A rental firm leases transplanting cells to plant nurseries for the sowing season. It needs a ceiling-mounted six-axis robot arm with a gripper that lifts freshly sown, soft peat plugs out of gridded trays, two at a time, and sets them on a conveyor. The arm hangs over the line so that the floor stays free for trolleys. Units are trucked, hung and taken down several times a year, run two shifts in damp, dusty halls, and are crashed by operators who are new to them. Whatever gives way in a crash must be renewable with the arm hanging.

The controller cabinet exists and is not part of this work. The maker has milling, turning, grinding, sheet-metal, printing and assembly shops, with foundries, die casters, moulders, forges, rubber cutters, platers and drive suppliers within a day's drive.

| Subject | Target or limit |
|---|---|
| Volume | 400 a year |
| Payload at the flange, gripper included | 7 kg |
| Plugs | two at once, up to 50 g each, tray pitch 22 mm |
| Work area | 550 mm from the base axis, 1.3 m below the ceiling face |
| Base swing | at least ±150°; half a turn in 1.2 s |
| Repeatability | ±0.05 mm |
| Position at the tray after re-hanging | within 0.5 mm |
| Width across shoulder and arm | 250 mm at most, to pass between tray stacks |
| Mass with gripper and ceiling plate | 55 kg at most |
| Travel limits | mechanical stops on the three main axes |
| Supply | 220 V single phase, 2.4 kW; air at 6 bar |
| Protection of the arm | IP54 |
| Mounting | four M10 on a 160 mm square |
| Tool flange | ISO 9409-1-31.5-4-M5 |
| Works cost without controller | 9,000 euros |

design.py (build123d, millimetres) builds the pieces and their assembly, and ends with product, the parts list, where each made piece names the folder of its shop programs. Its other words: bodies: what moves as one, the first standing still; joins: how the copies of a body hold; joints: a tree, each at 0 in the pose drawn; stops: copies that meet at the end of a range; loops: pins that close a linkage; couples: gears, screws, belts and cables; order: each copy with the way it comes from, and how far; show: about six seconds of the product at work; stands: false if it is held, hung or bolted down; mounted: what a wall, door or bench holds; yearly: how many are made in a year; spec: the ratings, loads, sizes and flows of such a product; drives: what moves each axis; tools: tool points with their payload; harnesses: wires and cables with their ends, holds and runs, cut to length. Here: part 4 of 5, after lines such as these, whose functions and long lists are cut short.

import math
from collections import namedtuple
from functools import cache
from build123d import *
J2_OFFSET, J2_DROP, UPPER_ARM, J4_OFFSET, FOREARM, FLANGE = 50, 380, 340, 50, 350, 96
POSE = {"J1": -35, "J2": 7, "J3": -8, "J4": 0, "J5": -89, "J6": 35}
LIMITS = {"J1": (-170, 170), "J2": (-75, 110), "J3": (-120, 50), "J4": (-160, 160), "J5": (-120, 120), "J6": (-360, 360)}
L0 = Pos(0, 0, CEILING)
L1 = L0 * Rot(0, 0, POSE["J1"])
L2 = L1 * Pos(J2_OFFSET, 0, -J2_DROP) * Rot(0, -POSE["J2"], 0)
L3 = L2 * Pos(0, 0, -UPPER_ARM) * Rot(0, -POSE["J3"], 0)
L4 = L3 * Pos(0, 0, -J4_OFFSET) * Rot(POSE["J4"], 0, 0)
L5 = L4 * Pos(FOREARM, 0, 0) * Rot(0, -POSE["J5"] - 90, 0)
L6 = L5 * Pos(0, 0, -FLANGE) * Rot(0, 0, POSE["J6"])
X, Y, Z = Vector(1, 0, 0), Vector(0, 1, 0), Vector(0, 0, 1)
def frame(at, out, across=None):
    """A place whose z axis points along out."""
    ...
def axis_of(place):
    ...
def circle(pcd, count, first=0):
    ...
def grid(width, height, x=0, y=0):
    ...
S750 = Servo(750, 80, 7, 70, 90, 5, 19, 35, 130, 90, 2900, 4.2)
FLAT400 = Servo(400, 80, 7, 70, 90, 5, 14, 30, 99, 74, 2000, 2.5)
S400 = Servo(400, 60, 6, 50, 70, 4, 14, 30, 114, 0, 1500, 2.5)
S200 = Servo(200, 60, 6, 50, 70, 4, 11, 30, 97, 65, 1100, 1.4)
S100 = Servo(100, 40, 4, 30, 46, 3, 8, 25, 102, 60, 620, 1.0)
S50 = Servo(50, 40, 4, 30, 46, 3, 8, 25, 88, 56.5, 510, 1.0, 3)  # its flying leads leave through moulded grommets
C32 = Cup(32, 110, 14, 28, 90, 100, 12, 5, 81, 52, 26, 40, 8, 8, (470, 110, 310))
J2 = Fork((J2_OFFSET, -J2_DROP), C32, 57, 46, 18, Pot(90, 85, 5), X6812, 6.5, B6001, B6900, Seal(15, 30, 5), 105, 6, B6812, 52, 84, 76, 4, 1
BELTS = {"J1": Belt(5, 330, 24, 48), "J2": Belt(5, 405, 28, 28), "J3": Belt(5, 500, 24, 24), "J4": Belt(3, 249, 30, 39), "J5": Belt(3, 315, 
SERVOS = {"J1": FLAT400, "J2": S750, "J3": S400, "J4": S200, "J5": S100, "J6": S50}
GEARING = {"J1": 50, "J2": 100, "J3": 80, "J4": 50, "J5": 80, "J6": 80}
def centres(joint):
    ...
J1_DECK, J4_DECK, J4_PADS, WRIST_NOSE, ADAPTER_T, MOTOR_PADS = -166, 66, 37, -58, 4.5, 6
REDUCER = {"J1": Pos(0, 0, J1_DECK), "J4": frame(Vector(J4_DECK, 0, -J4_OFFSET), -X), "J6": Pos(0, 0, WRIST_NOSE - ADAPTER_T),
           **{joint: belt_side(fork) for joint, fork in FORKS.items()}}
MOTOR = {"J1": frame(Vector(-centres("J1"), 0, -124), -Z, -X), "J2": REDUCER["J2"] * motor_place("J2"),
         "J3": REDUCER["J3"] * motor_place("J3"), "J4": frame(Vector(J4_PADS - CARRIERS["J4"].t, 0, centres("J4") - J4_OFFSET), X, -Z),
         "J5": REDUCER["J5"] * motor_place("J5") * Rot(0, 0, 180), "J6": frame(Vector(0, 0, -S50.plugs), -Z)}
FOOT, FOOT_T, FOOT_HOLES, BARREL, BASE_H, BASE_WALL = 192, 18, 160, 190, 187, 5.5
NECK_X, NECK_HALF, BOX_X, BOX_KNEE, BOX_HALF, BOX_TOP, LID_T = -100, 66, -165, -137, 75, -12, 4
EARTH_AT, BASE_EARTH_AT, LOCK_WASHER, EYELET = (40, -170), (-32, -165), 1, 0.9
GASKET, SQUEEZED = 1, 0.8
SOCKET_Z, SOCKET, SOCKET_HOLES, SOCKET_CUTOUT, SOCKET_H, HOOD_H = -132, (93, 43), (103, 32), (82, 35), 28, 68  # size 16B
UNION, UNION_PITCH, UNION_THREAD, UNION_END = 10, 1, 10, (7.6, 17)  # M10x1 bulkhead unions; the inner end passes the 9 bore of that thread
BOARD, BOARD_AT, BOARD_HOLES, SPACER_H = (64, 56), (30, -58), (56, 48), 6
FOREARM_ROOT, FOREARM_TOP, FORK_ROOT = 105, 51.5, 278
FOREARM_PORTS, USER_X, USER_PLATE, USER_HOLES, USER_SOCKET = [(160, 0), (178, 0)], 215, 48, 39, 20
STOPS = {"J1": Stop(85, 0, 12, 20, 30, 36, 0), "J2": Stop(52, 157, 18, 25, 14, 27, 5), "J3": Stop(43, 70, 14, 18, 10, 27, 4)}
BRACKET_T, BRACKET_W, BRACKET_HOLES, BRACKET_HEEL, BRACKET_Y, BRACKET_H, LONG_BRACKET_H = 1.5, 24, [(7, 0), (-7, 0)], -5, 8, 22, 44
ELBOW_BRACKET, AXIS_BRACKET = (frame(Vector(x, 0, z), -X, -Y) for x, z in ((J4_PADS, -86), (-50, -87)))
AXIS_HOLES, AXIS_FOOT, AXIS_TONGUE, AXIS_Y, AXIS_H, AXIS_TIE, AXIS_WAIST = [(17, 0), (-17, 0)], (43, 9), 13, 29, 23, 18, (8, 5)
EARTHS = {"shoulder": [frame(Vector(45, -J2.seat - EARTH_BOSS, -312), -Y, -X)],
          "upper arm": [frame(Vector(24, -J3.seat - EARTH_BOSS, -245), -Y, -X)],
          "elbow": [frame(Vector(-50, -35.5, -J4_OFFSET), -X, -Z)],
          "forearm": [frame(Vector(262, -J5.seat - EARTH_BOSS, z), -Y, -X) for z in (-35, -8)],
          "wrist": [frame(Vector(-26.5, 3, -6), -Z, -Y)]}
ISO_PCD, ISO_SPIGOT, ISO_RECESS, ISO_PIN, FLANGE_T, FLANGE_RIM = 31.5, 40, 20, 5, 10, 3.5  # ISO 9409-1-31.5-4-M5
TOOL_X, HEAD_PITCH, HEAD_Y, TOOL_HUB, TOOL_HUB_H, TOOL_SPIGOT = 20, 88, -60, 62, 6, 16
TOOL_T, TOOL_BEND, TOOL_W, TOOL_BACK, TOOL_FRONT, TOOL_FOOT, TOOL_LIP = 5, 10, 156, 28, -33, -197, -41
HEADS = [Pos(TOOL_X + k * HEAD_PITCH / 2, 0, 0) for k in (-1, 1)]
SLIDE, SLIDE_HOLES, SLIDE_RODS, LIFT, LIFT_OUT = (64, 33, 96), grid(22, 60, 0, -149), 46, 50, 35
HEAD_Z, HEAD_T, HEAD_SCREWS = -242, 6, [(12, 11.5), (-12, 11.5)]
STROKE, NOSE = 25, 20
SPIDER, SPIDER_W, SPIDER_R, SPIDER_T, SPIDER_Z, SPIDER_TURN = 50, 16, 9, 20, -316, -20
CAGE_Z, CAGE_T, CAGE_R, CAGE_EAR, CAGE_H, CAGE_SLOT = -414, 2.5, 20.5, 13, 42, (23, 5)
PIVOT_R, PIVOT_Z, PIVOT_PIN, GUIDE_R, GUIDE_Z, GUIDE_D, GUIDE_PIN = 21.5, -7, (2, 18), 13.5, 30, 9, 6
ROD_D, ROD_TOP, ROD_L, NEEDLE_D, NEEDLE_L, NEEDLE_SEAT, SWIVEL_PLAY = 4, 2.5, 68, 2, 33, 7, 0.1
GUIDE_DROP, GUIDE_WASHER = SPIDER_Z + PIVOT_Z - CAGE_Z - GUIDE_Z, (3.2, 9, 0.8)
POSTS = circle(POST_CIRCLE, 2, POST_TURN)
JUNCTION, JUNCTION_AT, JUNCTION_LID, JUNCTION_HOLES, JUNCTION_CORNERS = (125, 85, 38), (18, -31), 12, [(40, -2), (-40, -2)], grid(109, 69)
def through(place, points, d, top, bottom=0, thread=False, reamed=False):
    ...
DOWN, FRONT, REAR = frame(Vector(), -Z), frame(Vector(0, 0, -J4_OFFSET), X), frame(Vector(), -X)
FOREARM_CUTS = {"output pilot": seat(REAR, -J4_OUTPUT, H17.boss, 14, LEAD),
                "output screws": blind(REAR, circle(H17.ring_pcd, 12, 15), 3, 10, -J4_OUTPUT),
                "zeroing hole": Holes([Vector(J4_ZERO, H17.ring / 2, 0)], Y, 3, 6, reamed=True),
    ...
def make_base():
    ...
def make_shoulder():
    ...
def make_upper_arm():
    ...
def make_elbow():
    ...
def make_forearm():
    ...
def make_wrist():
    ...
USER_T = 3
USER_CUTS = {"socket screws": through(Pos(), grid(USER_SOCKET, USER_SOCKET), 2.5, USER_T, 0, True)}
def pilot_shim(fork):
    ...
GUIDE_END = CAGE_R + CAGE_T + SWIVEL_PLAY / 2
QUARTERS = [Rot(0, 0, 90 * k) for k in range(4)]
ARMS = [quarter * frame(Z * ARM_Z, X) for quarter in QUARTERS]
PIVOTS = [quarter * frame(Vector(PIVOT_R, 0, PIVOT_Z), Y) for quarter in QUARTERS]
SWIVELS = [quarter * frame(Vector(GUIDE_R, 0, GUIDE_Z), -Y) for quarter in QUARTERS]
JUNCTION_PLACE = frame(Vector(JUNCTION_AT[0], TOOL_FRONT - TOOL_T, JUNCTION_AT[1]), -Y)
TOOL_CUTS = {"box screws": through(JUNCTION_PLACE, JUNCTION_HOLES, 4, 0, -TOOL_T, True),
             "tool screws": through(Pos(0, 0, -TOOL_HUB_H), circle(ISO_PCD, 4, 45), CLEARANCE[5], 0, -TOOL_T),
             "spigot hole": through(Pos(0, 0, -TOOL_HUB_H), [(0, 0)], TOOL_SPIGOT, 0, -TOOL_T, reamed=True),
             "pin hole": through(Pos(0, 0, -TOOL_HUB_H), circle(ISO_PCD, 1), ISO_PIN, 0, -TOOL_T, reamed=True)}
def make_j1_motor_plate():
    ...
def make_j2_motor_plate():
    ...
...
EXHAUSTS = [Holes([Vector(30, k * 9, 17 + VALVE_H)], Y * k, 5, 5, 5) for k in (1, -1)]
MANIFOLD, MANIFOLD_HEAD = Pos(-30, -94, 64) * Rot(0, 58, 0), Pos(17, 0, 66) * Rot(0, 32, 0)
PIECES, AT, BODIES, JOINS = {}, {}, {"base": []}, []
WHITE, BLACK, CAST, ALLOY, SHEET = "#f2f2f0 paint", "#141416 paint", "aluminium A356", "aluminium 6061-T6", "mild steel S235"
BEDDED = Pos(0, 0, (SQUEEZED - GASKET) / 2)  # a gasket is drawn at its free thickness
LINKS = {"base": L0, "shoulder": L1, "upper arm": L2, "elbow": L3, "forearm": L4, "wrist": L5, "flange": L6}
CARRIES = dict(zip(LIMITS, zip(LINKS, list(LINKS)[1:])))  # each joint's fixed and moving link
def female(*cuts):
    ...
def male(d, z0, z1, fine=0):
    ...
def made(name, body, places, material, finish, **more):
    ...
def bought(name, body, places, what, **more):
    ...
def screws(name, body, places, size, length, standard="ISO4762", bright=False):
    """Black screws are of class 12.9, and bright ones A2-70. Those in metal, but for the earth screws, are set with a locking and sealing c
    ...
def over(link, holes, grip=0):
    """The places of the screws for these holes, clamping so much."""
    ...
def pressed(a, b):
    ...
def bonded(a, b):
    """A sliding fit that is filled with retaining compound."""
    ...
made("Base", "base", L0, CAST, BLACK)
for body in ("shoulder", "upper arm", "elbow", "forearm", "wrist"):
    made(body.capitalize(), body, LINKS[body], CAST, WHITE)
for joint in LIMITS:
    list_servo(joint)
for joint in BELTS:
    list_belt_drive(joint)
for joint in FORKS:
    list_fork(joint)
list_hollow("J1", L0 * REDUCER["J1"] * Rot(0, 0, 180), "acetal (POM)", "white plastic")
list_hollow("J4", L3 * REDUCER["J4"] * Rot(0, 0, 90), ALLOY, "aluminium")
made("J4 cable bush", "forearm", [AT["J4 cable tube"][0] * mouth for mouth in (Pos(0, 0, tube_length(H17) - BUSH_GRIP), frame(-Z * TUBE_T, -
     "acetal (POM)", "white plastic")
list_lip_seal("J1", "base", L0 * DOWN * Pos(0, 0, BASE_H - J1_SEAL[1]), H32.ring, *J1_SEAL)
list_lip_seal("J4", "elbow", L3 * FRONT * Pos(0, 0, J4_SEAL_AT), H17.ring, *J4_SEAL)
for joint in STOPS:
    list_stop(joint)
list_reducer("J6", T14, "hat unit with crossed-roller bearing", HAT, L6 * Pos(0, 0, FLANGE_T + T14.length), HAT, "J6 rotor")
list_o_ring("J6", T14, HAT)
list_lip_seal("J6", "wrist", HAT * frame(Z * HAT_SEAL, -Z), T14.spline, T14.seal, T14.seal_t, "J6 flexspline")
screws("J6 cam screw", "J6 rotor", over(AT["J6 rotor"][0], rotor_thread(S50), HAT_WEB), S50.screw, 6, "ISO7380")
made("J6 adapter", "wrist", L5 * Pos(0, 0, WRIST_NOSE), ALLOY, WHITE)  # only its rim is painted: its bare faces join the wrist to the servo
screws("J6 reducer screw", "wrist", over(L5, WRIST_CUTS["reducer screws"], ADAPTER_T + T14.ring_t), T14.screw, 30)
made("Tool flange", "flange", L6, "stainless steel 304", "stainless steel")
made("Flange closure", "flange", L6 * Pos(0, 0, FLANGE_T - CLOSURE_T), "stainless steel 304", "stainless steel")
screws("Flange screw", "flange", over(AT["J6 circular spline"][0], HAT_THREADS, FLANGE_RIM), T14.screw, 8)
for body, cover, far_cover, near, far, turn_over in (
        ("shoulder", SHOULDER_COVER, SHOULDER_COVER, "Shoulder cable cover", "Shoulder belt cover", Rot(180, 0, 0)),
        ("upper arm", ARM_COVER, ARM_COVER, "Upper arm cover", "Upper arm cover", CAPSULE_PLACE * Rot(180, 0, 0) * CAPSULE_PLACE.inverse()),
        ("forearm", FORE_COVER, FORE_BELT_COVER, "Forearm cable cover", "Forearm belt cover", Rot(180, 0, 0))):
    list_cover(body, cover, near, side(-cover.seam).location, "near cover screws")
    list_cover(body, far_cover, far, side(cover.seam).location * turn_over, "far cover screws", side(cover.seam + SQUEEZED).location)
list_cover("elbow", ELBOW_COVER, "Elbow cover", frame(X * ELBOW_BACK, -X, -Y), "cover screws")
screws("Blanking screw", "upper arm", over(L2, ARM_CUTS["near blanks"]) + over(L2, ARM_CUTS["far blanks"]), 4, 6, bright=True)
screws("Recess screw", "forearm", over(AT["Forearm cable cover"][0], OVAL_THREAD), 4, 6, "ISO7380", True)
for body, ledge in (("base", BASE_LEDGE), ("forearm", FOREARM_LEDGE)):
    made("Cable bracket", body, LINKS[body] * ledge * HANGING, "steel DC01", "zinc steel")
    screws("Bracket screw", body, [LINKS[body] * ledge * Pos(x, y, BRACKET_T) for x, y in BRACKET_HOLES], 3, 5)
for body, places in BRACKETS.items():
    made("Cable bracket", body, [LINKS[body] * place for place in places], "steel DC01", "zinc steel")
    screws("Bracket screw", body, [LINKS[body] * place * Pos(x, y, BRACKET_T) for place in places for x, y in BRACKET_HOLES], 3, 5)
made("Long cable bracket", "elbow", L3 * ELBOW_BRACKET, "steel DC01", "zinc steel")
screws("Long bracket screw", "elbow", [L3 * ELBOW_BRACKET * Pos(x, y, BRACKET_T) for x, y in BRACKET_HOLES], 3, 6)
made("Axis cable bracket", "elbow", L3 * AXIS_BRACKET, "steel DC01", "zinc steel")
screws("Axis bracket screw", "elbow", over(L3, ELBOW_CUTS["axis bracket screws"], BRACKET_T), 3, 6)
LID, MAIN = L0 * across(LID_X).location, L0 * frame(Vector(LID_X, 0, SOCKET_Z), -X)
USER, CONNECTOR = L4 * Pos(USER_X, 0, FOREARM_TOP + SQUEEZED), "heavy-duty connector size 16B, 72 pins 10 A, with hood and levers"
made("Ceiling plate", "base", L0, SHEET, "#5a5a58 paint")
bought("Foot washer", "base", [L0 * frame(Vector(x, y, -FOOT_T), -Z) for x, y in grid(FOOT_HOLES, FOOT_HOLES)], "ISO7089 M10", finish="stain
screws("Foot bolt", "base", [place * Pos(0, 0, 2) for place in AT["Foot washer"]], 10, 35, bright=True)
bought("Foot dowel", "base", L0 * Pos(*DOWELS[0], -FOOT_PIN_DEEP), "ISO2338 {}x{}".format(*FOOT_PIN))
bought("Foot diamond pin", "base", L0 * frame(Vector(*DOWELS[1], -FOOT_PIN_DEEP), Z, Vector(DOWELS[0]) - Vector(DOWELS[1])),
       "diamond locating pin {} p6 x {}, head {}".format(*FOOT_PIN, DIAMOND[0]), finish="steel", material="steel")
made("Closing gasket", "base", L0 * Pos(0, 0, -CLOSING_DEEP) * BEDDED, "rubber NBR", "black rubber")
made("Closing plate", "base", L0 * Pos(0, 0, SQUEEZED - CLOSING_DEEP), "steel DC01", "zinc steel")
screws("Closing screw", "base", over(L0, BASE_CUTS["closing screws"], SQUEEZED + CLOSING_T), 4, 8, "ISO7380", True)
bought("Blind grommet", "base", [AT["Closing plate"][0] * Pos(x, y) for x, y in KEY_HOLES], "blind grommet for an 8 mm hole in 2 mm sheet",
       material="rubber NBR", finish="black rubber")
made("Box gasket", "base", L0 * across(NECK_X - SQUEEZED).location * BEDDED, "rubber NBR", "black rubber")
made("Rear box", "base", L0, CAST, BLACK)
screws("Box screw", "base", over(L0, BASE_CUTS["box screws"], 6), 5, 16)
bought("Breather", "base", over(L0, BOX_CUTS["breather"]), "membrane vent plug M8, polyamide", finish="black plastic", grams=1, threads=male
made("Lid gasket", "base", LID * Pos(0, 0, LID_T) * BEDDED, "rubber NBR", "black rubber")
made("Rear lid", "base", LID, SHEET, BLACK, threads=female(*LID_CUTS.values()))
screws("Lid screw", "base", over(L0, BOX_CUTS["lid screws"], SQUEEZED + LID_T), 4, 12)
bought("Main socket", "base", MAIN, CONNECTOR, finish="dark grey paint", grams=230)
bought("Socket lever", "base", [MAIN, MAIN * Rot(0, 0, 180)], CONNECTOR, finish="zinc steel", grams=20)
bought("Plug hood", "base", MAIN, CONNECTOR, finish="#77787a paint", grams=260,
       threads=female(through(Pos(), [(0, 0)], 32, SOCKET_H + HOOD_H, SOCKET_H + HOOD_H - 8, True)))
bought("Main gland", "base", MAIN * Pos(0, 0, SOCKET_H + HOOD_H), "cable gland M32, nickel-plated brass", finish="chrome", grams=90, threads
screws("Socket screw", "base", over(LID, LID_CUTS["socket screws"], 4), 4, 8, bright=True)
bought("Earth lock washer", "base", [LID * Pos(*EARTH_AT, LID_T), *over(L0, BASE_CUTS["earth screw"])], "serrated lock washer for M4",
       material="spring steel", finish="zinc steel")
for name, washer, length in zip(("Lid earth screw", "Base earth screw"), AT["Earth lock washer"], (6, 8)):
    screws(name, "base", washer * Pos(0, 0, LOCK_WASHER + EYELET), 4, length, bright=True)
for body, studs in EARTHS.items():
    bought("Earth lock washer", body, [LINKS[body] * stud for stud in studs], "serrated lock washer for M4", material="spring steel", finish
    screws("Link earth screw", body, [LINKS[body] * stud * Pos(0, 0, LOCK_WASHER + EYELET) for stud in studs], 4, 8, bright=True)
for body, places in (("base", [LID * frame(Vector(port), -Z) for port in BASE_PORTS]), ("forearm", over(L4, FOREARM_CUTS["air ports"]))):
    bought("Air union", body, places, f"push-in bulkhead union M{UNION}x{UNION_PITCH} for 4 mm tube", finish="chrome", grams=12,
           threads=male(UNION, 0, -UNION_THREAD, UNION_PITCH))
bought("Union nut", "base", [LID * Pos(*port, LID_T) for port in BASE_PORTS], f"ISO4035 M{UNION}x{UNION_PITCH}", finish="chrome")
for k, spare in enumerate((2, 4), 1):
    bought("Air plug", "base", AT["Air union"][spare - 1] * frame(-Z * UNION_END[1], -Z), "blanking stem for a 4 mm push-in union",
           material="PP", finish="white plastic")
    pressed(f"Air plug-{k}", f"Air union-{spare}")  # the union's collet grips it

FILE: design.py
bought("Board spacer", "base", [LID * Pos(x, y, LID_T) for x, y in grid(*BOARD_HOLES, *BOARD_AT)], "hexagon spacer M3x6, male and female", finish="brass",
       grams=1, threads=male(3, 0, -LID_T) + female(through(Pos(), [(0, 0)], 3, SPACER_H, 0.8, True)))
made("Battery board", "base", LID * Pos(*BOARD_AT, LID_T + SPACER_H), "FR4", "green")
screws("Board screw", "base", [place * Pos(0, 0, SPACER_H + 1.6) for place in AT["Board spacer"]], 3, 6)
made("Socket gasket", "forearm", L4 * Pos(USER_X, 0, FOREARM_TOP) * BEDDED, "rubber NBR", "black rubber")
made("Socket plate", "forearm", USER, SHEET, BLACK)
screws("Socket plate screw", "forearm", over(L4, FOREARM_CUTS["socket plate screws"], SQUEEZED + USER_T), 3, 10)
bought("User socket", "forearm", USER * Pos(0, 0, USER_T), "round flange socket size 20, 8 pins, with a rear header", finish="chrome", grams=22,
       threads=male(21, 10, 17))
bought("Socket cap", "forearm", USER * Pos(0, 0, USER_T), "screw cap for a size 20 socket", finish="black plastic", grams=5,
       threads=female(through(Pos(), [(0, 0)], 21, 10, 17, True)))
screws("User socket screw", "forearm", over(USER, USER_CUTS["socket screws"], 2), 2.5, 5, bright=True)

BOX = L6 * JUNCTION_PLACE
BOX_LID = BOX * Pos(0, 0, JUNCTION[2])
VALVES = BOX_LID * VALVE_PLACE
made("Tool adapter", "flange", L6, ALLOY, "#1c1c1e aluminium")
bought("Tool dowel", "flange", L6 * Pos(ISO_PCD / 2, 0, -TOOL_HUB_H - TOOL_T), "ISO2338 5x16")  # it clocks both the adapter and the bracket
made("Tool bracket", "flange", L6, "structural steel S355", "blackened steel")
screws("Tool screw", "flange", [L6 * frame(Vector(x, y, -TOOL_HUB_H - TOOL_T), -Z) for x, y in circle(ISO_PCD, 4, 45)], 5, 18)
# The box is ordered with its holes and with threaded bosses in its lid
bought("Junction box", "flange", BOX, "ABS junction box 125x85, lower part with terminal block", material="ABS", finish="#d8d8d4 plastic", grams=110,
       threads=female(JUNCTION_THREADS))
bought("Junction lid", "flange", BOX_LID, "ABS junction box 125x85, lid", material="ABS", finish="#d8d8d4 plastic", grams=45, threads=female(LID_THREADS))
screws("Junction screw", "flange", over(L6, TOOL_CUTS["box screws"], 3), 4, 8)
screws("Junction lid screw", "flange", over(BOX, JUNCTION_THREADS, 8), 4, 16, bright=True)
for name, gland, cable in zip(("Lead gland", "Cable gland"), BOX_GLANDS, (5, 13)):
    bought(name, "flange", BOX * gland, f"cable gland M20 for {cable} mm, polyamide", finish="white plastic", grams=10, threads=male(20, 0, -8))
bought("Gland nut", "flange", [BOX * gland * frame(-Z * 3, -Z) for gland in BOX_GLANDS], "lock nut M20x1.5, polyamide", finish="white plastic", grams=2,
       threads=female(through(Pos(), [(0, 0)], 20, 5, 0, True)))
bought("Valve island", "flange", VALVES, "valve island, four 5/2 solenoid valves 24 V 1 W", finish="#cfc8b6 plastic", grams=330, threads=female(*EXHAUSTS))
bought("Silencer", "flange", [over(VALVES, port)[0] for port in EXHAUSTS], "sintered bronze silencer M5", finish="brass", grams=7, threads=male(5, 0, -4))
bought("Air manifold", "flange", L6 * MANIFOLD, "push-in manifold, 10 mm tube to four of 6 mm", finish="#dcdad0 plastic", grams=22)
SUPPLY_HOSES = [f"Supply hose {letter}" for letter in "ABCD"]
for name in SUPPLY_HOSES:  # the collets of push-in fittings grip them
    bought(name, "flange", L6, f"polyurethane tube 6 mm, cut to length {name[-1]}", material="TPU", finish="#2668cc plastic", tube=HOSE, flexible=True)
    pressed(f"{name}-1", "Valve island-1")
    pressed(f"{name}-1", "Air manifold-1")
screws("Valve screw", "flange", over(BOX_LID, LID_THREADS, 14), 4, 25, bright=True)
for a, b in (("Foot dowel-1", "Base-1"), ("Foot diamond pin-1", "Base-1"), ("Tool dowel-1", "Tool adapter-1")):
    pressed(a, b)  # m6 and p6 pins in H7 holes


def fingers(n):
    """The numbers of a head's four needles."""
    return range(4 * n - 3, 4 * n + 1)


def slant(stroke):
    return math.degrees(math.atan2(PIVOT_R - GUIDE_R, GUIDE_DROP - stroke))


def list_head(n, place):
    head, needles, hand = f"head {n}", f"needles {n}", 3 - 2 * n
    lift, cylinder = f"guided air cylinder 16 x {LIFT}", f"round air cylinder 20 x {STROKE}"
    middle = place * Pos(0, HEAD_Y, 0)
    nose = middle * Pos(0, 0, HEAD_Z) * Rot(0, 0, 180 * n)
    spider, cage = (middle * Pos(0, 0, z) * Rot(0, 0, SPIDER_TURN) for z in (SPIDER_Z, CAGE_Z))
    bought("Lift cylinder", "flange", place, lift, finish="aluminium", grams=300, threads=female(*SLIDE_THREADS))
    bought("Lift rods", head, place, lift, finish="chrome", grams=190, threads=female(END_PLATE_THREADS))
    screws("Lift screw", "flange", over(place, SLIDE_THREADS[0], TOOL_T), 5, 12)
    made("Head plate", head, place * Pos(0, 0, HEAD_Z - HEAD_T), ALLOY, "aluminium")
    screws("Head screw", head, over(place, END_PLATE_THREADS, HEAD_T), 5, 12, bright=True)
    bought("Needle cylinder", head, nose, cylinder, finish="stainless steel", grams=110, threads=male(NOSE, 0, -14) + female(CYLINDER_PORTS))
    bought("Nose nut", head, nose * frame(-Z * HEAD_T, -Z), f"mounting nut M{NOSE}x1.5", finish="zinc steel", grams=17,
           threads=female(through(Pos(), [(0, 0)], NOSE, 8, 0, True)))
    bought("Needle piston", needles, nose, cylinder, finish="chrome", grams=45, threads=male(8, ROD_END + ROD_THREAD[1], ROD_END - ROD_THREAD[0]))
    bought("Rod nut", needles, nose * Pos(0, 0, ROD_END), "ISO4035 M8", finish="zinc steel")  # jammed against the coupling once the needles' depth is set
    for body, ports in (("flange", [place * frame(at, -Y, X * hand + Z * up) for at, up in zip(SLIDE_THREADS[1].at, (0.8 * hand, 1.2 - 0.6 * hand))]),
                        (head, [nose * frame(at, X, way) for at, way in zip(CYLINDER_PORTS.at, (Z + Y * hand, Y * hand))])):
        bought("Speed valve", body, ports, "elbow speed controller M5 for 6 mm tube", finish="#dcdad0 plastic", grams=8, threads=male(5, 0, -4))
    bought("Coupling", needles, spider * Pos(0, 0, SPIDER_T / 2), "floating joint M8 to M6", finish="#14502f paint", grams=45,
           threads=male(6, 0, -12) + female(through(Pos(), [(0, 0)], 8, COUPLING_H, COUPLING_H - 10, True)))
    made("Spider", needles, spider, "brass C360", "brass")
    made("Spider arm", needles, [spider * arm for arm in ARMS], "brass C360", "brass")
    bought("Pivot pin", needles, [spider * pivot * Pos(0, 0, -PIVOT_PIN[1] / 2) for pivot in PIVOTS], "ISO2338 {}x{}".format(*PIVOT_PIN),
           finish="stainless steel")
    made("Post", head, [middle * Pos(x, y, CAGE_Z + CAGE_T) for x, y in POSTS], "stainless steel 303", "stainless steel")
    screws("Post screw", head, [middle * Pos(x, y, HEAD_Z) for x, y in POSTS], 4, 12, bright=True)
    screws("Cage screw", head, [middle * frame(Vector(x, y, CAGE_Z), -Z) for x, y in POSTS], 4, 10, "ISO7380", True)
    made("Cage", head, cage, "aluminium 5052-H32", "#6e1626 aluminium")
    for k, quarter, swivel in zip(fingers(n), QUARTERS, SWIVELS):
        rod, guide = spider * quarter * Pos(PIVOT_R, 0, PIVOT_Z) * Rot(0, slant(0), 0), cage * swivel * Rot(0, 0, 90 - slant(0))
        made("Needle rod", f"rod {k}", rod, "stainless steel 303", "blackened steel")
        made("Needle", f"rod {k}", rod * Pos(0, 0, NEEDLE_SEAT - ROD_L - NEEDLE_L), "stainless steel 303", "stainless steel")
        made("Needle guide", f"guide {k}", guide, "brass C360", "chrome")
        bought("Guide washer", f"guide {k}", guide * Pos(0, 0, GUIDE_END), "large washer ISO 7093 M3", material="stainless steel 304", finish="stainless steel")
        screws("Guide screw", f"guide {k}", guide * Pos(0, 0, GUIDE_END + GUIDE_WASHER[2]), 3, 6, bright=True)
        bonded(f"Needle-{k}", f"Needle rod-{k}")
        bonded(f"Spider arm-{k}", f"Spider-{n}")
        pressed(f"Pivot pin-{k}", f"Spider-{n}")


for n, place in enumerate(HEADS, 1):
    list_head(n, L6 * place)


# ---------------------------------------------------------------- joints and drives
# Rated and peak torque at the joint in N m, and speed in degrees a second. The controller caps the peaks.
# The reducers limit J1, J2 and J4; the others have what their servos give through gearing of 78% (70% at J6): 1.27, 0.32 and 0.16 N m times 80.
# At top speed the J2 to J4 servos turn at 5000 rpm, and the others at 6000 to 6500. The ranges are the controller's. J1 to J3 have
# buffered stops just beyond. The peak torques press the buffers with 10, 14 and 14 MPa. A hit at full speed packs a buffer into its groove
# and then bends the dog, which is left soft and is weaker than its window and the lugs; dog and buffers are then renewed.
RATINGS = {"J1": (99, 170, 375), "J2": (178, 300, 300), "J3": (79, 130, 375), "J4": (21, 34, 450), "J5": (20, 50, 450), "J6": (9, 18, 480)}
AXES = {"J1": L0 * REDUCER["J1"], "J2": L2 * frame(Vector(), -Y), "J3": L3 * frame(Vector(), -Y), "J4": L3 * FRONT * Pos(0, 0, J4_DECK),
        "J5": L5 * frame(Vector(), -Y), "J6": L5 * REDUCER["J6"]}
JOINTS, COUPLES, DRIVES, ENDS, LOOPS = [], [], [], [], []


def hinge(name, on, moves, place, kind="hinge", **more):
    JOINTS.append({"name": name, "type": kind, "on": on, "moves": moves, "at": place.position, "axis": axis_of(place), **more})


for joint, (fixed, moving) in CARRIES.items():
    motor, rotor, spin = LINKS[fixed] * MOTOR[joint], f"{joint} rotor", f"{joint} input" if joint in BELTS else f"{joint} rotor"
    hinge(joint, fixed, moving, AXES[joint], range=[limit - POSE[joint] for limit in LIMITS[joint]])
    hinge(rotor, fixed, rotor, Location(motor.position, AXES[joint].orientation))
    ratio, output = (-GEARING[joint], "flexspline") if joint in BELTS else (GEARING[joint] + 1, "circular spline")
    COUPLES.append({"follows": spin, "drive": joint, "ratio": ratio, "between": [f"{joint} wave generator-1", f"{joint} {output}-1"], "unit": True})
    if joint in BELTS:
        hinge(spin, fixed, spin, Location((LINKS[fixed] * REDUCER[joint]).position, AXES[joint].orientation))
        COUPLES.append({"follows": rotor, "drive": spin, "between": [f"{joint} motor pulley-1", f"{joint} input pulley-1"], "belt": f"{joint} belt-1"})
    DRIVES.append({"joint": joint, "by": [f"{joint} stator-1", f"{joint} rotor-1"], **dict(zip(("rated", "peak", "speed"), RATINGS[joint])), "brake": True})
for n, place in enumerate(HEADS, 1):
    for name, on, moves, y, span, pair, newtons in (
            (f"lift {n}", "flange", f"head {n}", SLIDE_Y, [LIFT_OUT - LIFT, LIFT_OUT], [f"Lift cylinder-{n}", f"Lift rods-{n}"], 90),
            (f"grip {n}", f"head {n}", f"needles {n}", HEAD_Y, [-STROKE, 0], [f"Needle cylinder-{n}", f"Needle piston-{n}"], 155)):
        hinge(name, on, moves, L6 * place * Pos(0, y, TOOL_FOOT), "slide", range=span)
        DRIVES.append({"joint": name, "by": pair, "rated": newtons, "peak": newtons, "speed": 300})  # at 6 bar
        ENDS += [{"joint": name, "at": end, "between": pair} for end in span]
    for k in fingers(n):
        pin, rod, guide = (AT[name][k - 1] for name in ("Pivot pin", "Needle rod", "Needle guide"))
        hinge(f"pivot {k}", f"needles {n}", f"rod {k}", Location(rod.position, pin.orientation), range=[0, slant(STROKE) - slant(0)])
        hinge(f"thrust {k}", f"rod {k}", f"guide {k}", Location(guide.position, rod.orientation), "slide", range=[0, STROKE])
        LOOPS.append({"between": [f"guide {k}", f"head {n}"], "at": (guide * Pos(0, 0, CAGE_R + CAGE_T / 2)).position, "axis": axis_of(guide)})


# ---------------------------------------------------------------- order of assembly
def copies(*names):
    return [copy for name in names for copy in ([f"{name}-{k + 1}" for k in range(len(AT[name]))] if name in AT else [name])]


def facing(copy):
    name, _, number = copy.rpartition("-")
    return axis_of(AT[name][int(number) - 1])


def first(*names):
    return [{"put": copies(*names)}]


def put(*names, way=1, travel=60):
    """One step; way is a direction, or the sense along the first copy's own axis."""
    group = copies(*names)
    return [{"put": group, "from": way if isinstance(way, Vector) else facing(group[0]) * way, "travel": travel}]


def each(*names, way=1, travel=40):
    """Copies that come along their own axes, a step for each direction."""
    ways = {}
    for copy in copies(*names):
        ways.setdefault(tuple(round(v, 3) + 0 for v in facing(copy)), []).append(copy)
    return [step for group in ways.values() for step in put(*group, way=way, travel=travel)]


def aside(name, *steps):
    return [{"group": name, "steps": [step for part in steps for step in part]}]


def on(body, name):
    return [copy for copy in copies(name) if copy in BODIES[body]]


def servo_of(j):
    return [f"{j} {part}" for part in ("stator", "rotor", "brake", "encoder")]


def reducer_of(j):
    return [f"{j} {part}" for part in ("circular spline", "flexspline", "wave generator")]


def rings(name):
    return f"{name} inner ring", f"{name} outer ring"


def motor_steps(j, way, *more):
    return [*aside(f"{j} motor", first(*servo_of(j)), put(f"{j} motor plate"), put(f"{j} servo screw", travel=140),
                   put(f"{j} motor pulley", way=facing(f"{j} stator-1")), each(f"{j} motor set screw"), *more),
            *put(f"@{j} motor", way=way, travel=190)]


def belt_steps(j, way):
    """The endless belt is slipped on slack, and the plate is drawn back to tension it"""
    return [*motor_steps(j, way), {"put": [f"{j} belt-1"], "in_place": "wound"}]


def stop_steps(j):
    return [*aside(f"{j} stop", first(f"{j} stop dog"), put(f"{j} stop buffer", way=-1)), *put(f"@{j} stop", way=facing(f"{j} stop dog-1"), travel=80)]


def earth_steps(travel, *bodies):
    return [step for body in bodies for name in ("Earth lock washer", "Link earth screw") for step in put(*on(body, name), travel=travel)]


def fork_steps(j, way, *more):
    """The bearings are preloaded first. The cup is then clocked against the circular spline, to 0.02 of run-out, as its screws are tightened."""
    hub, out, keys = CARRIES[j][1].capitalize(), facing(f"{j} input cap-1"), Plane(AT[f"{j} input shaft"][0]).x_dir
    stop = [*stop_steps(j), *put(f"{j} stop screw")] if j in STOPS else []
    return [*aside(f"{j} hub", first(hub), put(*rings(f"{j} main bearing")), put(f"{j} lip seal"), put(*rings(f"{j} support bearing")), *more),
            *put(f"@{j} hub", way=way, travel=200), *put(f"{j} pot"), *put(f"{j} shim"), *put(f"{j} stub"), *put(f"{j} stub screw"),
            *put(f"{j} circular spline"), *put(f"{j} flexspline"), *put(f"{j} cup clamp"), *put(f"{j} output screw"), *put(f"{j} pilot shim"),
            *aside(f"{j} cap", first(f"{j} input cap"), put(*rings(f"{j} input bearing"), way=-1), put(f"{j} input seal", way=-1), put(f"{j} O-ring", way=-1)),
            *aside(f"{j} drive", first(f"{j} input shaft"), put(f"{j} cam key", way=keys), put(f"{j} wave generator", way=-1), put(f"{j} circlip", way=-1),
                   put(*rings(f"{j} pilot bearing"), way=-1), put(f"@{j} cap", way=out), put(f"{j} spacer ring"), put(f"{j} pulley key", way=keys),
                   put(f"{j} input pulley", way=out), put(f"{j} end washer"), put(f"{j} end screw")),
            *put(f"@{j} drive", way=out, travel=80), *put(f"{j} reducer screw"), *put(f"{j} grease plug"),
            *stop, *put(f"{j} zeroing plug"), *belt_steps(j, out)]


def head_steps(n):
    head, needles = f"head {n}", f"needles {n}"
    guides = [{"put": [f"Needle guide-{k}"], "path": [facing(f"Needle guide-{k}") * -3.5, Z * 30]} for k in fingers(n)]
    return [*aside(f"spider {n}", first(f"Spider-{n}"), each(*on(needles, "Spider arm")), put(f"Coupling-{n}")),
            *(step for k in fingers(n) for step in aside(f"needle {k}", first(f"Needle rod-{k}"), put(f"Needle-{k}", way=-1))),
            *aside(f"cage {n}", first(f"Cage-{n}"), guides, *(each(*(f"{name}-{k}" for k in fingers(n))) for name in ("Guide washer", "Guide screw")),
                   *(put(f"@needle {k}", way=facing(f"Needle-{k}"), travel=50) for k in fingers(n))),
            *aside(head, first(f"Lift cylinder-{n}", f"Lift rods-{n}"), put(f"Speed valve-{4 * n - 3}", f"Speed valve-{4 * n - 2}"),
                   put(f"Head plate-{n}", way=-1), put(*on(head, "Head screw")),
                   put(f"Needle cylinder-{n}", f"Needle piston-{n}"), put(f"Nose nut-{n}"), put(f"Rod nut-{n}", way=-1),
                   put(*on(head, "Post"), way=-1), put(*on(head, "Post screw")), put(*on(head, "Speed valve")),
                   put(f"@spider {n}", way=-Z, travel=170), put(f"@cage {n}", way=-Z, travel=80), put(*on(head, "Cage screw")),
                   each(*on(needles, "Pivot pin"), way=-1, travel=18))]


FORWARD = axis_of(L4 * frame(Vector(), X))
ORDER = [*first("Base"), *stop_steps("J1"), *put("J1 lip seal"),
         *aside("J1 gear", first(*reducer_of("J1")), put("J1 cable tube", way=-1, travel=90), put("J1 tube screw")),
         *aside("turret", first("Shoulder"), put("@J1 gear", way=Z), put("J1 output screw")),
         *put("@turret", way=-Z, travel=90), *put("J1 reducer screw", travel=190), *put("J1 input pulley", way=Z, travel=170),
         *each("J1 input set screw", travel=20),
         *belt_steps("J1", -X), *put("J1 plate screw", travel=160),
         *fork_steps("J2", -Z, each("Blanking screw")), *put("J2 plate screw"),
         *fork_steps("J3", -axis_of(L2), put("J4 lip seal")), *put("J3 plate screw"),
         *aside("J4 gear", first(*reducer_of("J4")), put("J4 cable tube", way=-1, travel=90), put("J4 tube screw"), put("J4 input pulley"),
                each("J4 input set screw"), each("J4 cable bush")),
         *aside("fork", first("Forearm"), put("@J4 gear", way=-FORWARD), put("J4 output screw")),
         *put("@fork", way=FORWARD, travel=90), *put("J4 reducer screw", travel=150),
         # The J4 belt is hung between its motor pulley's flanges on the bench, and slides onto the input pulley as the servo goes in.
         *motor_steps("J4", -FORWARD, [{"put": ["J4 belt-1"], "path": [-axis_of(L3) * centres("J4"), FORWARD * 40]}]), *put("J4 plate screw", travel=130),
         {"put": ["Long cable bracket-1"], "path": [FORWARD * -25, axis_of(L3) * 12, FORWARD * -105]}, *put("Long bracket screw", travel=130),
         *put("Axis cable bracket"), *put("Axis bracket screw"),
         *fork_steps("J5", FORWARD, earth_steps(80, "wrist")), *put("J5 plate screw"),
         *each(*copies("Cable bracket")[:2], way=-1), *each(*copies("Cable bracket")[2:]), *each("Bracket screw"), *earth_steps(15, *list(EARTHS)[:-1]),
         *aside("J6 unit", first(*servo_of("J6")), put("J6 adapter", way=-1), put("J6 servo screw", travel=90), put("J6 O-ring", way=-1),
                put(*reducer_of("J6"), way=-1), put("J6 lip seal"), put("J6 cam screw")),
         *put("@J6 unit", way=-Z, travel=110), *put("J6 reducer screw"),
         *aside("flange", first("Tool flange"), put("Flange closure")), *put("@flange", way=-Z), *put("Flange screw"),
         *put("Socket gasket"), *put("Socket plate"), *put("Socket plate screw"), *put("User socket"), *put("User socket screw"), *put("Socket cap"),
         *put(*on("forearm", "Air union")),
         *put("Box gasket", way=-X), *put("Rear box", way=-X), *put("Box screw", travel=80), *put("Breather", travel=15),
         *put("Earth lock washer-2", travel=80), *put("Base earth screw", travel=80), *put("Lid gasket", way=-1),
         # The hood is listed with its socket; it comes with the cabinet's cable, and is plugged in and latched last of all
         *aside("lid", first("Rear lid"), put("Main socket", "Socket lever", "Plug hood"), put("Socket screw", travel=8), put("Main gland"),
                put(*on("base", "Air union")), put("Union nut"), put("Air plug"),
                put("Earth lock washer-1"), put("Lid earth screw"), put("Board spacer"), put("Battery board"), put("Board screw")),
         *put("@lid", way=-X), *put("Lid screw"),
         *(step for body in ("Shoulder", "Upper arm", "Forearm") for step in (*put(f"{body} gasket-1"), *put(f"{body} gasket-2", way=-1))),
         *put("Elbow gasket"),
         *each("Shoulder cable cover", "Shoulder belt cover", "Upper arm cover", "Forearm cable cover", "Forearm belt cover", "Elbow cover"),
         *each("Shoulder cover screw", "Upper arm cover screw", "Forearm cover screw", "Forearm belt cover screw", "Elbow cover screw", "Recess screw"),
         *put("Closing gasket"), *put("Closing plate"), *put("Closing screw"), *put("Blind grommet"), *put("Foot dowel", "Foot diamond pin"),
         *put("Ceiling plate"),  # the plate is part of the cell's frame, and the arm is lifted up to it
         *({"put": [copy], "path": [-Z * 45, Y * 2 * y]} for name in ("Foot washer", "Foot bolt")
           for copy, (_, y) in zip(copies(name), grid(FOOT_HOLES, FOOT_HOLES))),
         *head_steps(1), *head_steps(2),
         *aside("adapter", first("Tool adapter"), put("Tool dowel")), *put("@adapter", way=-Z), *put("Tool bracket", way=-1), *put("Tool screw"),
         *put("@head 1", way=-X, travel=120), *put("@head 2", way=X, travel=120), *put("Lift screw"),
         *put("Junction box"), *put("Junction screw"), *each("Lead gland", "Cable gland", travel=12), *each("Gland nut", travel=8),
         *put("Junction lid"), *put("Junction lid screw"),
         *aside("valves", first("Valve island"), each("Silencer")), *put("@valves", way=axis_of(VALVES)), *put("Valve screw"),
         *(step for name in SUPPLY_HOSES for step in put(name, way=axis_of(VALVES * VALVE_INLETS[0]), travel=10)),
         *put("Air manifold", way=-X, travel=10)]


# ---------------------------------------------------------------- wiring
# The controller stands in a cabinet of its own and is left out. All rails come through the main socket:
#   U, V, W   220 V from six servo drives: J2 4.2 A (12.6 peak), J1 and J3 2.5 A (7.5), J4 1.4 A (4.2), J5 and J6 1 A (3); wires to each power plug
#   BK+, BK-  24 V, 0.4 A from each drive's brake output; the brakes hold without current; wires to each power plug
#   5V, 0V    0.1 A from each drive's encoder input; two wires to each encoder plug, beside the screened data pair SD+, SD-
#   FG        each screen's drain wire, from the encoder's frame pin to the main socket's screen frame
#   BAT+      3.6 V, fused, from the battery board behind the rear lid; two wires to each encoder plug
#   IO1..IO8  24 V, 0.5 A user lines to the socket on the forearm; two air lines run beside them, and the lid's other two unions are plugged
#   PE        to each servo, to a screw on the lid and one on the base, and from there in AWG18 to a screw on each link: 0.07 ohm to the wrist.
#             The lugs in which this chain goes on are of the 2.5 mm2 size, for two wires
# The cabinet holds the breakers and fuses. The covers carry no electric part, and are earthed by their screws on bare seats.
# The stop buttons on cabinet and pendant open the drives' contactor, which drops the brakes. The tool's valves and air come from the cell.
# Across each joint the fine-stranded wires lie loose in a braided sleeve, so that each takes the twist by itself. The forearm's plugs pass the
# J4 tube one by one, ahead of the hoses. Two ties on J4's axis, 226 mm apart, keep the bundle straight in the tube's bushes. The data pairs bear
# the 708 degrees a metre of the limits, and the polyurethane of the hoses is sheared by only 2.5%.
def way(link, *points):
    return [(link * Pos(*point)).position for point in points]


def end(on_copy, by, place, **more):
    return {"on": on_copy, "by": by, "at": place.position, "out": axis_of(place), **more}


def free_end(body, at, out):
    place = LINKS[body] * frame(Vector(at), out)
    return {"by": "open", "body": body, "at": place.position, "out": axis_of(place)}


def tied(copy, offset, height=BRACKET_H, along=0):
    """A tie round a bracket's bar; the bundle lies offset from the middle of the tongue."""
    name, _, number = copy.rpartition("-")
    place = AT[name][int(number) - 1] * frame(Vector(along, BRACKET_Y + BRACKET_T / 2 + offset, height - 2), X)
    return {"tie": copy, "at": place.position, "along": axis_of(place)}


def inner(place, depth):
    return place * frame(-Z * depth, -Z)


def inline(by, hand, sense, mates):
    """One half of a plug pair in the forearm's near cheek."""
    return {"by": by, "body": "forearm", "at": way(L4, (222, -56, 22 + 6 * hand))[0], "out": FORWARD * sense, "row": axis_of(L4 * frame(Vector(), Y)),
            "mates": mates}


def earth_lug(number):
    stud = AT["Link earth screw"][number - 1] * Pos(0, 0, -EYELET)
    return end(f"Link earth screw-{number}", "ring M4", stud * frame(Vector(), X), row=axis_of(stud))


POWER_PLUG, SIGNAL_PLUG, EARTH_WIRE = "Micro-Fit 2x3", "DF11 8", "AWG18 PTFE flex green-yellow"
EARTH_CHAIN = [f"{body} earth" for body in list(LINKS)[:5]]
ARM_ENDS = {"main": end("Rear lid-1", "heavy-duty", inner(MAIN, 4), drawn="Main socket-1", amps=10),
            "earth": end("Lid earth screw-1", "ring M4", LID * frame(Vector(*EARTH_AT, LID_T + LOCK_WASHER), -X), row=X),
            "base earth": end("Base earth screw-1", "ring M4", L0 * frame(Vector(NECK_X - LOCK_WASHER, *BASE_EARTH_AT), Z), row=-X),
            **{name: earth_lug(number) for number, name in enumerate(EARTH_CHAIN[1:], 1)},
            "cell": {"board": "Battery board-1", "ref": "J1"},
            "user": end("User socket-1", SIGNAL_PLUG, inner(AT["User socket"][0], 12), row=FORWARD, keyed="grey housing, key C"),
            **{f"air {n}": end(f"Air union-{n}", "fitting", inner(AT["Air union"][n - 1], UNION_END[1])) for n in (1, 3, 5, 6)}}
ARM_WIRES = [["PE", "main.79", "base earth.1", EARTH_WIRE], ["PE", "main.80", "earth.1", EARTH_WIRE],
             *(["PE", f"{a}.1", f"{b}.1", EARTH_WIRE] for a, b in zip(EARTH_CHAIN, EARTH_CHAIN[1:])),
             *([f"IO{k}", f"main.{60 + k}", f"user.{k}", "AWG26 PTFE flex grey", 0.5] for k in range(1, 9))]
ARM_CABLES = [{"kind": "PU hose", "d": 4, "from": f"air {a}", "to": f"air {b}"} for a, b in ((1, 5), (3, 6))]
LEAD_ENDS, LEAD_WIRES = {}, []

for n, (joint, servo) in enumerate(SERVOS.items()):
    power, signal, gauge = f"{joint} power", f"{joint} encoder", {750: 20, 400: 22}.get(servo.watts, 24)
    leads = [*((f"{joint}_{phase}", f"AWG{gauge} PTFE flex 600 V {colour}", servo.amps) for phase, colour in zip("UVW", ("red", "white", "black"))),
             ("PE", f"AWG{gauge} PTFE flex green-yellow", 0), (f"{joint}_BK+", "AWG26 PTFE flex brown", 0.4), (f"{joint}_BK-", "AWG26 PTFE flex blue", 0.4)]
    data = [(f"{joint}_{net}", k, colour, 0.1) for k, (net, colour) in enumerate((("5V", "red"), ("0V", "black"), ("SD+", "blue"), ("SD-", "white")), 1)]
    cell, drain = [(f"{joint}_BAT+", 5, "orange", 0.001), ("BAT-", 6, "violet", 0.001)], ("FG", 7, "clear", 0)
    ARM_WIRES += [[net, f"main.{10 * n + k}", f"{power}.{k}", size, amps] for k, (net, size, amps) in enumerate(leads, 1)]
    ARM_WIRES += [[net, f"cell.{2 * n + k - 4}", f"{signal}.{k}", f"AWG28 PTFE flex {colour}", amps] for net, k, colour, amps in cell]
    ARM_WIRES += [[net, f"main.{10 * n + 6 + k}", f"{signal}.{k}", f"AWG26 PTFE flex {colour}", amps] for net, k, colour, amps in data[:2]]
    ARM_CABLES.append({"kind": "1x2x0.14 PTFE screened robot cable with drain wire", "from": "main", "to": signal,
                       "cores": [[net, str(73 + n if net == "FG" else 10 * n + 6 + k), str(k), colour, amps] for net, k, colour, amps in (*data[2:], drain)]})
    fine = [(net, f"AWG28 PTFE flex {colour}", amps) for net, _, colour, amps in (*data, *cell, drain)]
    for name, mouth, plug, hand, wires in zip((power, signal), servo_sockets(servo), (POWER_PLUG, SIGNAL_PLUG), (1, -1), (leads, fine)):
        place = AT[f"{joint} stator"][0] * mouth
        if servo.leads:
            ARM_ENDS[name] = inline(plug, hand, -1, f"J6 leads.{name}")
            LEAD_ENDS |= {name: inline(plug, hand, 1, f"Arm.{name}"), f"{name} grommet": end("J6 brake-1", "lead", place, pitch=0.5)}
            LEAD_WIRES += [[net, f"{name}.{k}", f"{name} grommet.{k}", size, amps] for k, (net, size, amps) in enumerate(wires, 1)]
        else:
            ARM_ENDS[name] = end(f"{joint} {'brake' if servo.plugs else 'encoder'}-1", plug, place, row=Plane(place).x_dir, keyed=f"key {'AB'[n % 2]}")


def braided(*via):
    return {"via": list(via), "cover": "braid"}


FAN = L0 * frame(Vector(-116, -50, -92), Vector(4, -1, 2).normalized(), Vector(1, 4, 0))
AXIS_HOLD, SERVO_HOLD = L3 * AXIS_BRACKET * Pos(0, AXIS_Y + 8, AXIS_TIE), L5 * frame(Vector(0, -21, 25), -Z)
ARM_HOLDS = {"fan": {"at": FAN.position, "along": axis_of(FAN)}, "base": tied("Cable bracket-1", -8), "shoulder": tied("Cable bracket-3", -8),
             "arm top": tied("Cable bracket-4", 7.5), "arm foot": tied("Cable bracket-5", 7.5), "elbow": tied("Long cable bracket-1", 9.5, LONG_BRACKET_H),
             "axis": {"tie": "Axis cable bracket-1", "at": AXIS_HOLD.position, "along": axis_of(AXIS_HOLD)}, "forearm": tied("Cable bracket-2", 7.25)}
J2_LOOP, J3_LOOP = way(L1, (6, -74, -345), (-2, -71, -366), (-24, -66, -352), (-26, -62, -320)), way(L2, (-28, -78, -244), (-44, -72, -244), (-46, -70, -214))
ARM_RUNS = [{"via": ["main", 205, *way(L0, (-140, 8, -126), (-125, 30, -134), (-122, 26, -158), (-128, -4, -166), (-142, -32, -150), (-148, -42, -122),
                                       (-136, -45, -103)), "fan"], "cover": "ties"},  # the loops let the lid come away
            ["base earth", 95, *way(L0, (-116, -40, -140), (-134, -56, -116)), "fan"],
            ["earth", 190, *way(L0, (-158, -10, -174), (-156, -58, -168), (-154, -60, -120)), "fan"],
            ["cell", 175, *way(L0, (-132, 48, -80), (-130, 52, -102), (-138, 16, -104), (-142, -28, -98)), "fan"],
            ["air 1", 245, *way(L0, (-128, -48, -52), (-102, -53, -74), (-76, -52, -104), (-50, -58, -100), (-46, -62, -70), (-30, -61, -50)), "base"],
            ["air 3", 245, *way(L0, (-132, -54, -78), (-116, -58, -106), (-90, -54, -117), (-52, -58, -110), (-40, -62, -82), (-32, -61, -54)), "base"],
            ["J1 power", 108, *way(L0, (-131, 4, -55), (-136, -28, -90)), "fan"],
            ["J1 encoder", 113, *way(L0, (-138, -12, -55), (-146, -28, -88)), "fan"],
            ["fan", 135, *way(L0, (-75, -51, -70), (-35, -59, -52)), "base"],
            braided("base", 620, *way(L0, (35, -54, -60), (62, -22, -72), (62, 10, -52), (36, 12, -24), (6, 3, -36), (0, 0, -75), (0, 0, -150)),
                    *way(L1, (-2, 0, -192), (12, -6, -216), (38, -24, -230), (46, -54, -244), (24, -78, -256), (-10, -80, -278), (-18, -78, -305)), "shoulder"),
            braided("shoulder", 240, *J2_LOOP, *way(L1, (12, -62, -300), (40, -52, -284), (43, -33, -278)), "J2 power"),
            braided("shoulder", 265, *J2_LOOP, *way(L1, (16, -64, -294), (44, -58, -270), (50, -36, -259)), "J2 encoder"),
            ["shoulder", 70, *way(L1, (12, -79, -339), (18, -72, -322)), "shoulder earth"],
            braided("shoulder", 395, *way(L1, (24, -79, -357)),
                    *way(L2, (0, -52, 6), (2, -20, -2), (-4, -3, -30), (-10, -6, -62), (-15, -24, -90), (-20, -46, -110), (-30, -72, -136), (-29, -82, -176)),
                    "arm top"),
            ["arm top", 165, *J3_LOOP, *way(L2, (-26, -76, -180), (-14, -68, -162)), "J3 power"],
            ["arm top", 185, *way(L2, (-18, -86, -243), (-1, -89, -249), (18, -90, -232), (12, -90, -188), (-8, -78, -152)), "J3 encoder"],
            ["arm top", 55, *way(L2, (-12, -77, -245)), "upper arm earth"],
            braided("arm top", 43, "arm foot"),
            braided("arm foot", 205, *way(L2, (-16, -86, -305)), *way(L3, (-2, -68, 0), (0, -44, -14), (-2, -37, -42), (-5, -22, -66)), "elbow"),
            ["elbow", 85, *way(L3, (-10, 20, -60), (-27, 15, -34)), "J4 power"],
            ["elbow", 140, *way(L3, (-14, 22, -72), (-36, 22, -68), (-42, 14, -46), (-34, -4, -32)), "J4 encoder"],
            ["elbow", 110, *way(L3, (-14, 17, -72), (-25, 6, -76), (-28, -22, -78), (-42, -35, -75)), "elbow earth"],
            braided("elbow", 190, *way(L3, (-14, 27, -62), (-34, 34, -36), (-54, 30, -14), (-74, 24, -10), (-90, 13, -27), (-85, 3, -46)), "axis"),
            braided("axis", 226, *way(L4, (30, 0, 0), (110, 0, 0)), "forearm"),
            ["forearm", 150, *way(L4, (176, 6, 2), (186, 22, 2), (172, 36, 3), (160, 22, 7), (160, 4, 18)), "air 5"],
            ["forearm", 48, *way(L4, (173, 0, 7)), "air 6"],
            ["forearm", 80, *way(L4, (184, -8, 10), (206, -2, 24)), "user"],
            ["forearm", 48, "J5 power"],
            ["forearm", 50, "J5 encoder"],
            ["forearm", 105, *way(L4, (174, -18, 10), (182, -48, 24)), "J6 power"],
            ["forearm", 105, *way(L4, (176, -18, 4), (186, -48, 14)), "J6 encoder"],
            ["forearm", 130, *way(L4, (180, -12, -14), (198, -38, -32), (226, -48, -35)), "forearm earth"]]
# The J6 servo's leads are tied to its encoder on the bench, and go in through a groove of the wrist's neck; only the stretch between the two ties flexes.
LEAD_HOLDS = {"cheek": tied("Cable bracket-6", 3.5, along=3),
              "servo": {"tie": "J6 encoder-1", "at": SERVO_HOLD.position, "along": axis_of(SERVO_HOLD), "after": "J6 adapter-1"}}
LEAD_RUNS = [["J6 power", 50, "cheek"], ["J6 encoder", 56, "cheek"],
             braided("cheek", 140, *way(L4, (315, -60, 25), (343, -62, 12), (FOREARM, -46, 1)), *way(L5, (0, -29, 2), (0, -23, 11)), "servo"),
             {"via": ["servo", 68, *way(L5, (6, -20, 31), (16, -15, 27), (24, -3, 20), (31, 4, 8)), "J6 power grommet"], "dressed": True},
             {"via": ["servo", 64, *way(L5, (6, -22, 30), (16, -20, 24), (25, -12, 16), (31, -6, 7)), "J6 encoder grommet"], "dressed": True}]
HARNESSES = [{"name": "Arm", "after": "Air union-6", "ends": ARM_ENDS, "holds": ARM_HOLDS, "runs": ARM_RUNS, "wires": ARM_WIRES, "cables": ARM_CABLES},
             {"name": "J6 leads", "after": "Air union-6", "ends": LEAD_ENDS, "holds": LEAD_HOLDS, "runs": LEAD_RUNS, "wires": LEAD_WIRES},
             {"name": "Wrist earth", "after": "Air union-6", "ends": {"forearm": earth_lug(5), "wrist": {**earth_lug(6), "after": "Link earth screw-6"}},
              "holds": {"cheek": tied("Cable bracket-6", -2.5, along=-3)}, "wires": [["PE", "forearm.1", "wrist.1", EARTH_WIRE]],
              "runs": [["forearm", 58, *way(L4, (245, -55, -2), (250, -61, 12)), "cheek"],
                       ["cheek", 146, *way(L4, (306, -56, 16), (336, -57, 3), (FOREARM - 3, -44, -4)), *way(L5, (-7, -25, -3), (-22, -22, -6)), "wrist"]]}]


def line(name, a, b, run, gland=None, **contents):
    """A harness of one run, which may pass a gland: its name, and how far out it grips."""
    holds = {"gland": {"by": f"{gland[0]}-1", "at": way(AT[gland[0]][0], (0, 0, gland[1]))[0], "along": axis_of(AT[gland[0]][0])}} if gland else {}
    HARNESSES.append({"name": name, "ends": {"a": a, "b": b}, "holds": holds, "runs": [["a", *run, "b"]], **contents})


def length_of(kind, d):
    return [{"kind": kind, "d": d, "from": "a", "to": "b"}]


line("Cabinet cable", end("Main socket-1", "heavy-duty", MAIN * Pos(0, 0, SOCKET_H + 16), drawn="Plug hood-1", fitted_in_place=True),
     free_end("base", (-125, 0, 86), Vector(-1, 0, 0.3).normalized()),
     [72, "gland", 455, *way(L0, (-333, 0, -107), (-356, 0, -74), (-364, 0, -30), (-355, 0, 21), (-324, 0, 67), (-283, 0, 93), (-215, 0, 102))],
     ("Main gland", 20), cables=length_of("black hybrid servo cable", 22))
# Each valve's first outlet has air while its coil is off, and feeds a rod end: at rest both heads are up, with their needles drawn in.
for k, (valve, length, points) in enumerate(((3, 212, [(-42, -100, -80), (-66, -110, -140), (-54, -100, -188)]),
                                             (4, 215, [(-32, -108, -86), (-44, -128, -119), (-46, -108, -141)]),
                                             (7, 295, [(-18, -110, -90), (-12, -130, -160), (40, -134, -206), (82, -104, -192)]),
                                             (8, 230, [(-6, -112, -94), (14, -136, -144), (58, -136, -156), (85, -106, -143)]),
                                             (2, 198, [(4, -100, -100), (8, -92, -154), (14, -60, -166), (12, -30, -162)]),
                                             (1, 155, [(14, -96, -98), (16, -78, -118), (20, -50, -98), (14, -28, -84)]),
                                             (6, 162, [(22, -100, -104), (22, -90, -144), (28, -58, -150), (38, -28, -144)]),
                                             (5, 132, [(31, -92, -104), (24, -68, -130), (26, -36, -133)]))):
    line(f"Tool hose {k + 1}", end("Valve island-1", "fitting", VALVES * VALVE_OUTLETS[k]),
         end(f"Speed valve-{valve}", "fitting", AT["Speed valve"][valve - 1] * SPEED_OUTLET), [length, *way(L6, *points)],
         cables=length_of("blue PU hose", HOSE))
line("Air feed", end("Air manifold-1", "fitting", L6 * inner(MANIFOLD, 0)), free_end("flange", (150, -185, 40), Vector(-1, 0, 0.15).normalized()),
     [288, *way(L6, (-52, -116, 60), (-44, -158, 72), (-12, -180, 72), (40, -185, 58))], cables=length_of("light blue PU hose", 10))
COILS, CORE_COLOURS = [f"Y{n}{pole}" for n in range(1, 5) for pole in "+-"], ("brown", "blue", "white", "black")
line("Tool cables", end("Junction box-1", "ferrule", BOX * TERMINALS[1], pitch=2.5), free_end("flange", (150, -170, 10), -X),
     [74, "gland", 535, *way(L6, (18, -68, 52), (8, -94, 63), (-8, -118, 90), (-30, -128, 138), (-62, -134, 158), (-90, -140, 134), (-70, -150, 86),
                             (-10, -164, 44), (80, -170, 16))],
     ("Cable gland", 12),
     cables=[{"kind": "4x0.5 grey control cable", "d": 6.5, "from": "a", "to": "b",
              "cores": [[COILS[k], str(k + 1), str(k + 1), colour, 0.05] for k, colour in enumerate(CORE_COLOURS, n)]} for n in (0, 4)])
line("Valve leads", end("Junction box-1", "screw", BOX * TERMINALS[0], pitch=2.5), end("Valve island-1", "lead", VALVES * VALVE_LEADS, pitch=3),
     [53, "gland", 195, *way(L6, (-80, -70, -42), (-70, -98, -68), (-42, -114, -40), (-29, -114, 2))], ("Lead gland", 12),
     wires=[[net, f"a.{k + 1}", f"b.{k + 1}", f"AWG24 {('red', 'black')[k % 2]}", 0.05] for k, net in enumerate(COILS)])


if __name__ == "__main__":
    assembly = Compound(children=[
        AT["Base"][0] * make_base(),  # Base-1
        AT["Shoulder"][0] * make_shoulder(),  # Shoulder-1
        AT["Upper arm"][0] * make_upper_arm(),  # Upper arm-1
        AT["Elbow"][0] * make_elbow(),  # Elbow-1
        AT["Forearm"][0] * make_forearm(),  # Forearm-1
        AT["Wrist"][0] * make_wrist(),  # Wrist-1
        AT["J1 stator"][0] * make_stator(FLAT400),  # J1 stator-1
        AT["J1 rotor"][0] * make_rotor(FLAT400),  # J1 rotor-1
        AT["J1 brake"][0] * make_brake(FLAT400),  # J1 brake-1
        AT["J1 encoder"][0] * make_encoder(FLAT400),  # J1 encoder-1
        *[place * make_cap_screw(5, 12) for place in AT["J1 servo screw"]],  # J1 servo screw
        AT["J2 stator"][0] * make_stator(S750),  # J2 stator-1
        AT["J2 rotor"][0] * make_rotor(S750),  # J2 rotor-1
        AT["J2 brake"][0] * make_brake(S750),  # J2 brake-1
        AT["J2 encoder"][0] * make_encoder(S750),  # J2 encoder-1
        *[place * make_cap_screw(5, 12) for place in AT["J2 servo screw"]],  # J2 servo screw
        AT["J3 stator"][0] * make_stator(S400),  # J3 stator-1
        AT["J3 rotor"][0] * make_rotor(S400),  # J3 rotor-1
        AT["J3 brake"][0] * make_brake(S400),  # J3 brake-1
        AT["J3 encoder"][0] * make_encoder(S400),  # J3 encoder-1
        *[place * make_cap_screw(4, 10) for place in AT["J3 servo screw"]],  # J3 servo screw
        AT["J4 stator"][0] * make_stator(S200),  # J4 stator-1
        AT["J4 rotor"][0] * make_rotor(S200),  # J4 rotor-1
        AT["J4 brake"][0] * make_brake(S200),  # J4 brake-1
        AT["J4 encoder"][0] * make_encoder(S200),  # J4 encoder-1
        *[place * make_cap_screw(4, 10) for place in AT["J4 servo screw"]],  # J4 servo screw
        AT["J5 stator"][0] * make_stator(S100),  # J5 stator-1
        AT["J5 rotor"][0] * make_rotor(S100),  # J5 rotor-1
        AT["J5 brake"][0] * make_brake(S100),  # J5 brake-1
        AT["J5 encoder"][0] * make_encoder(S100),  # J5 encoder-1
        *[place * make_cap_screw(3, 8) for place in AT["J5 servo screw"]],  # J5 servo screw
        AT["J6 stator"][0] * make_stator(S50),  # J6 stator-1
        AT["J6 rotor"][0] * make_rotor(S50),  # J6 rotor-1
        AT["J6 brake"][0] * make_brake(S50),  # J6 brake-1
        AT["J6 encoder"][0] * make_encoder(S50),  # J6 encoder-1
        *[place * make_cap_screw(3, 8) for place in AT["J6 servo screw"]],  # J6 servo screw
        AT["J1 motor plate"][0] * make_j1_motor_plate(),  # J1 motor plate-1
        *[place * make_cap_screw(5, 16) for place in AT["J1 plate screw"]],  # J1 plate screw
        AT["J1 belt"][0] * make_belt("J1"),  # J1 belt-1
        AT["J1 motor pulley"][0] * make_pulley("J1 motor pulley"),  # J1 motor pulley-1
        *[place * make_set_screw(4, 5) for place in AT["J1 motor set screw"]],  # J1 motor set screw
        AT["J1 input pulley"][0] * make_pulley("J1 input pulley"),  # J1 input pulley-1
        *[place * make_set_screw(4, 5) for place in AT["J1 input set screw"]],  # J1 input set screw
        AT["J2 motor plate"][0] * make_j2_motor_plate(),  # J2 motor plate-1
        *[place * make_cap_screw(4, 12) for place in AT["J2 plate screw"]],  # J2 plate screw
        AT["J2 belt"][0] * make_belt("J2"),  # J2 belt-1
        AT["J2 motor pulley"][0] * make_pulley("J2 motor pulley"),  # J2 motor pulley-1
        *[place * make_set_screw(4, 5) for place in AT["J2 motor set screw"]],  # J2 motor set screw
        AT["J2 input pulley"][0] * make_pulley("J2 input pulley"),  # J2 input pulley-1
        AT["J3 motor plate"][0] * make_j3_motor_plate(),  # J3 motor plate-1
        *[place * make_cap_screw(4, 10) for place in AT["J3 plate screw"]],  # J3 plate screw
        AT["J3 belt"][0] * make_belt("J3"),  # J3 belt-1
        AT["J3 motor pulley"][0] * make_pulley("J3 motor pulley"),  # J3 motor pulley-1
        *[place * make_set_screw(4, 5) for place in AT["J3 motor set screw"]],  # J3 motor set screw
        AT["J3 input pulley"][0] * make_pulley("J3 input pulley"),  # J3 input pulley-1
        AT["J4 motor plate"][0] * make_j4_motor_plate(),  # J4 motor plate-1
        *[place * make_cap_screw(3, 10) for place in AT["J4 plate screw"]],  # J4 plate screw
        AT["J4 belt"][0] * make_belt("J4"),  # J4 belt-1
        AT["J4 motor pulley"][0] * make_pulley("J4 motor pulley"),  # J4 motor pulley-1
        *[place * make_set_screw(3, 4) for place in AT["J4 motor set screw"]],  # J4 motor set screw
        AT["J4 input pulley"][0] * make_pulley("J4 input pulley"),  # J4 input pulley-1
        *[place * make_set_screw(3, 4) for place in AT["J4 input set screw"]],  # J4 input set screw
        AT["J5 motor plate"][0] * make_j5_motor_plate(),  # J5 motor plate-1
        *[place * make_cap_screw(3, 10) for place in AT["J5 plate screw"]],  # J5 plate screw
        AT["J5 belt"][0] * make_belt("J5"),  # J5 belt-1
        AT["J5 motor pulley"][0] * make_pulley("J5 motor pulley"),  # J5 motor pulley-1
        *[place * make_set_screw(3, 4) for place in AT["J5 motor set screw"]],  # J5 motor set screw
        AT["J5 input pulley"][0] * make_pulley("J5 input pulley"),  # J5 input pulley-1
        AT["J2 circular spline"][0] * make_cup_case(J2),  # J2 circular spline-1
        AT["J2 flexspline"][0] * make_cup_output(J2),  # J2 flexspline-1
        AT["J2 wave generator"][0] * make_cup_cam(J2),  # J2 wave generator-1
        AT["J2 O-ring"][0] * make_o_ring(C32),  # J2 O-ring-1
        AT["J2 input cap"][0] * make_j2_input_cap(),  # J2 input cap-1
        AT["J2 input shaft"][0] * make_j2_input_shaft(),  # J2 input shaft-1
        AT["J2 input bearing inner ring"][0] * make_inner_ring(J2.input),  # J2 input bearing inner ring-1
        AT["J2 input bearing outer ring"][0] * make_outer_ring(J2.input),  # J2 input bearing outer ring-1
        AT["J2 pilot bearing inner ring"][0] * make_inner_ring(J2.pilot),  # J2 pilot bearing inner ring-1
        AT["J2 pilot bearing outer ring"][0] * make_outer_ring(J2.pilot),  # J2 pilot bearing outer ring-1
        AT["J2 pilot shim"][0] * make_ring(*pilot_shim(J2)),  # J2 pilot shim-1
        AT["J2 input seal"][0] * make_lip_seal(*J2.input_seal),  # J2 input seal-1
        *[place * make_button_screw(5, 6) for place in AT["J2 grease plug"]],  # J2 grease plug
        AT["J2 circlip"][0] * make_circlip(J2.input.bore),  # J2 circlip-1
        AT["J2 cam key"][0] * make_key("J2", "cam"),  # J2 cam key-1
        AT["J2 pulley key"][0] * make_key("J2", "pulley"),  # J2 pulley key-1
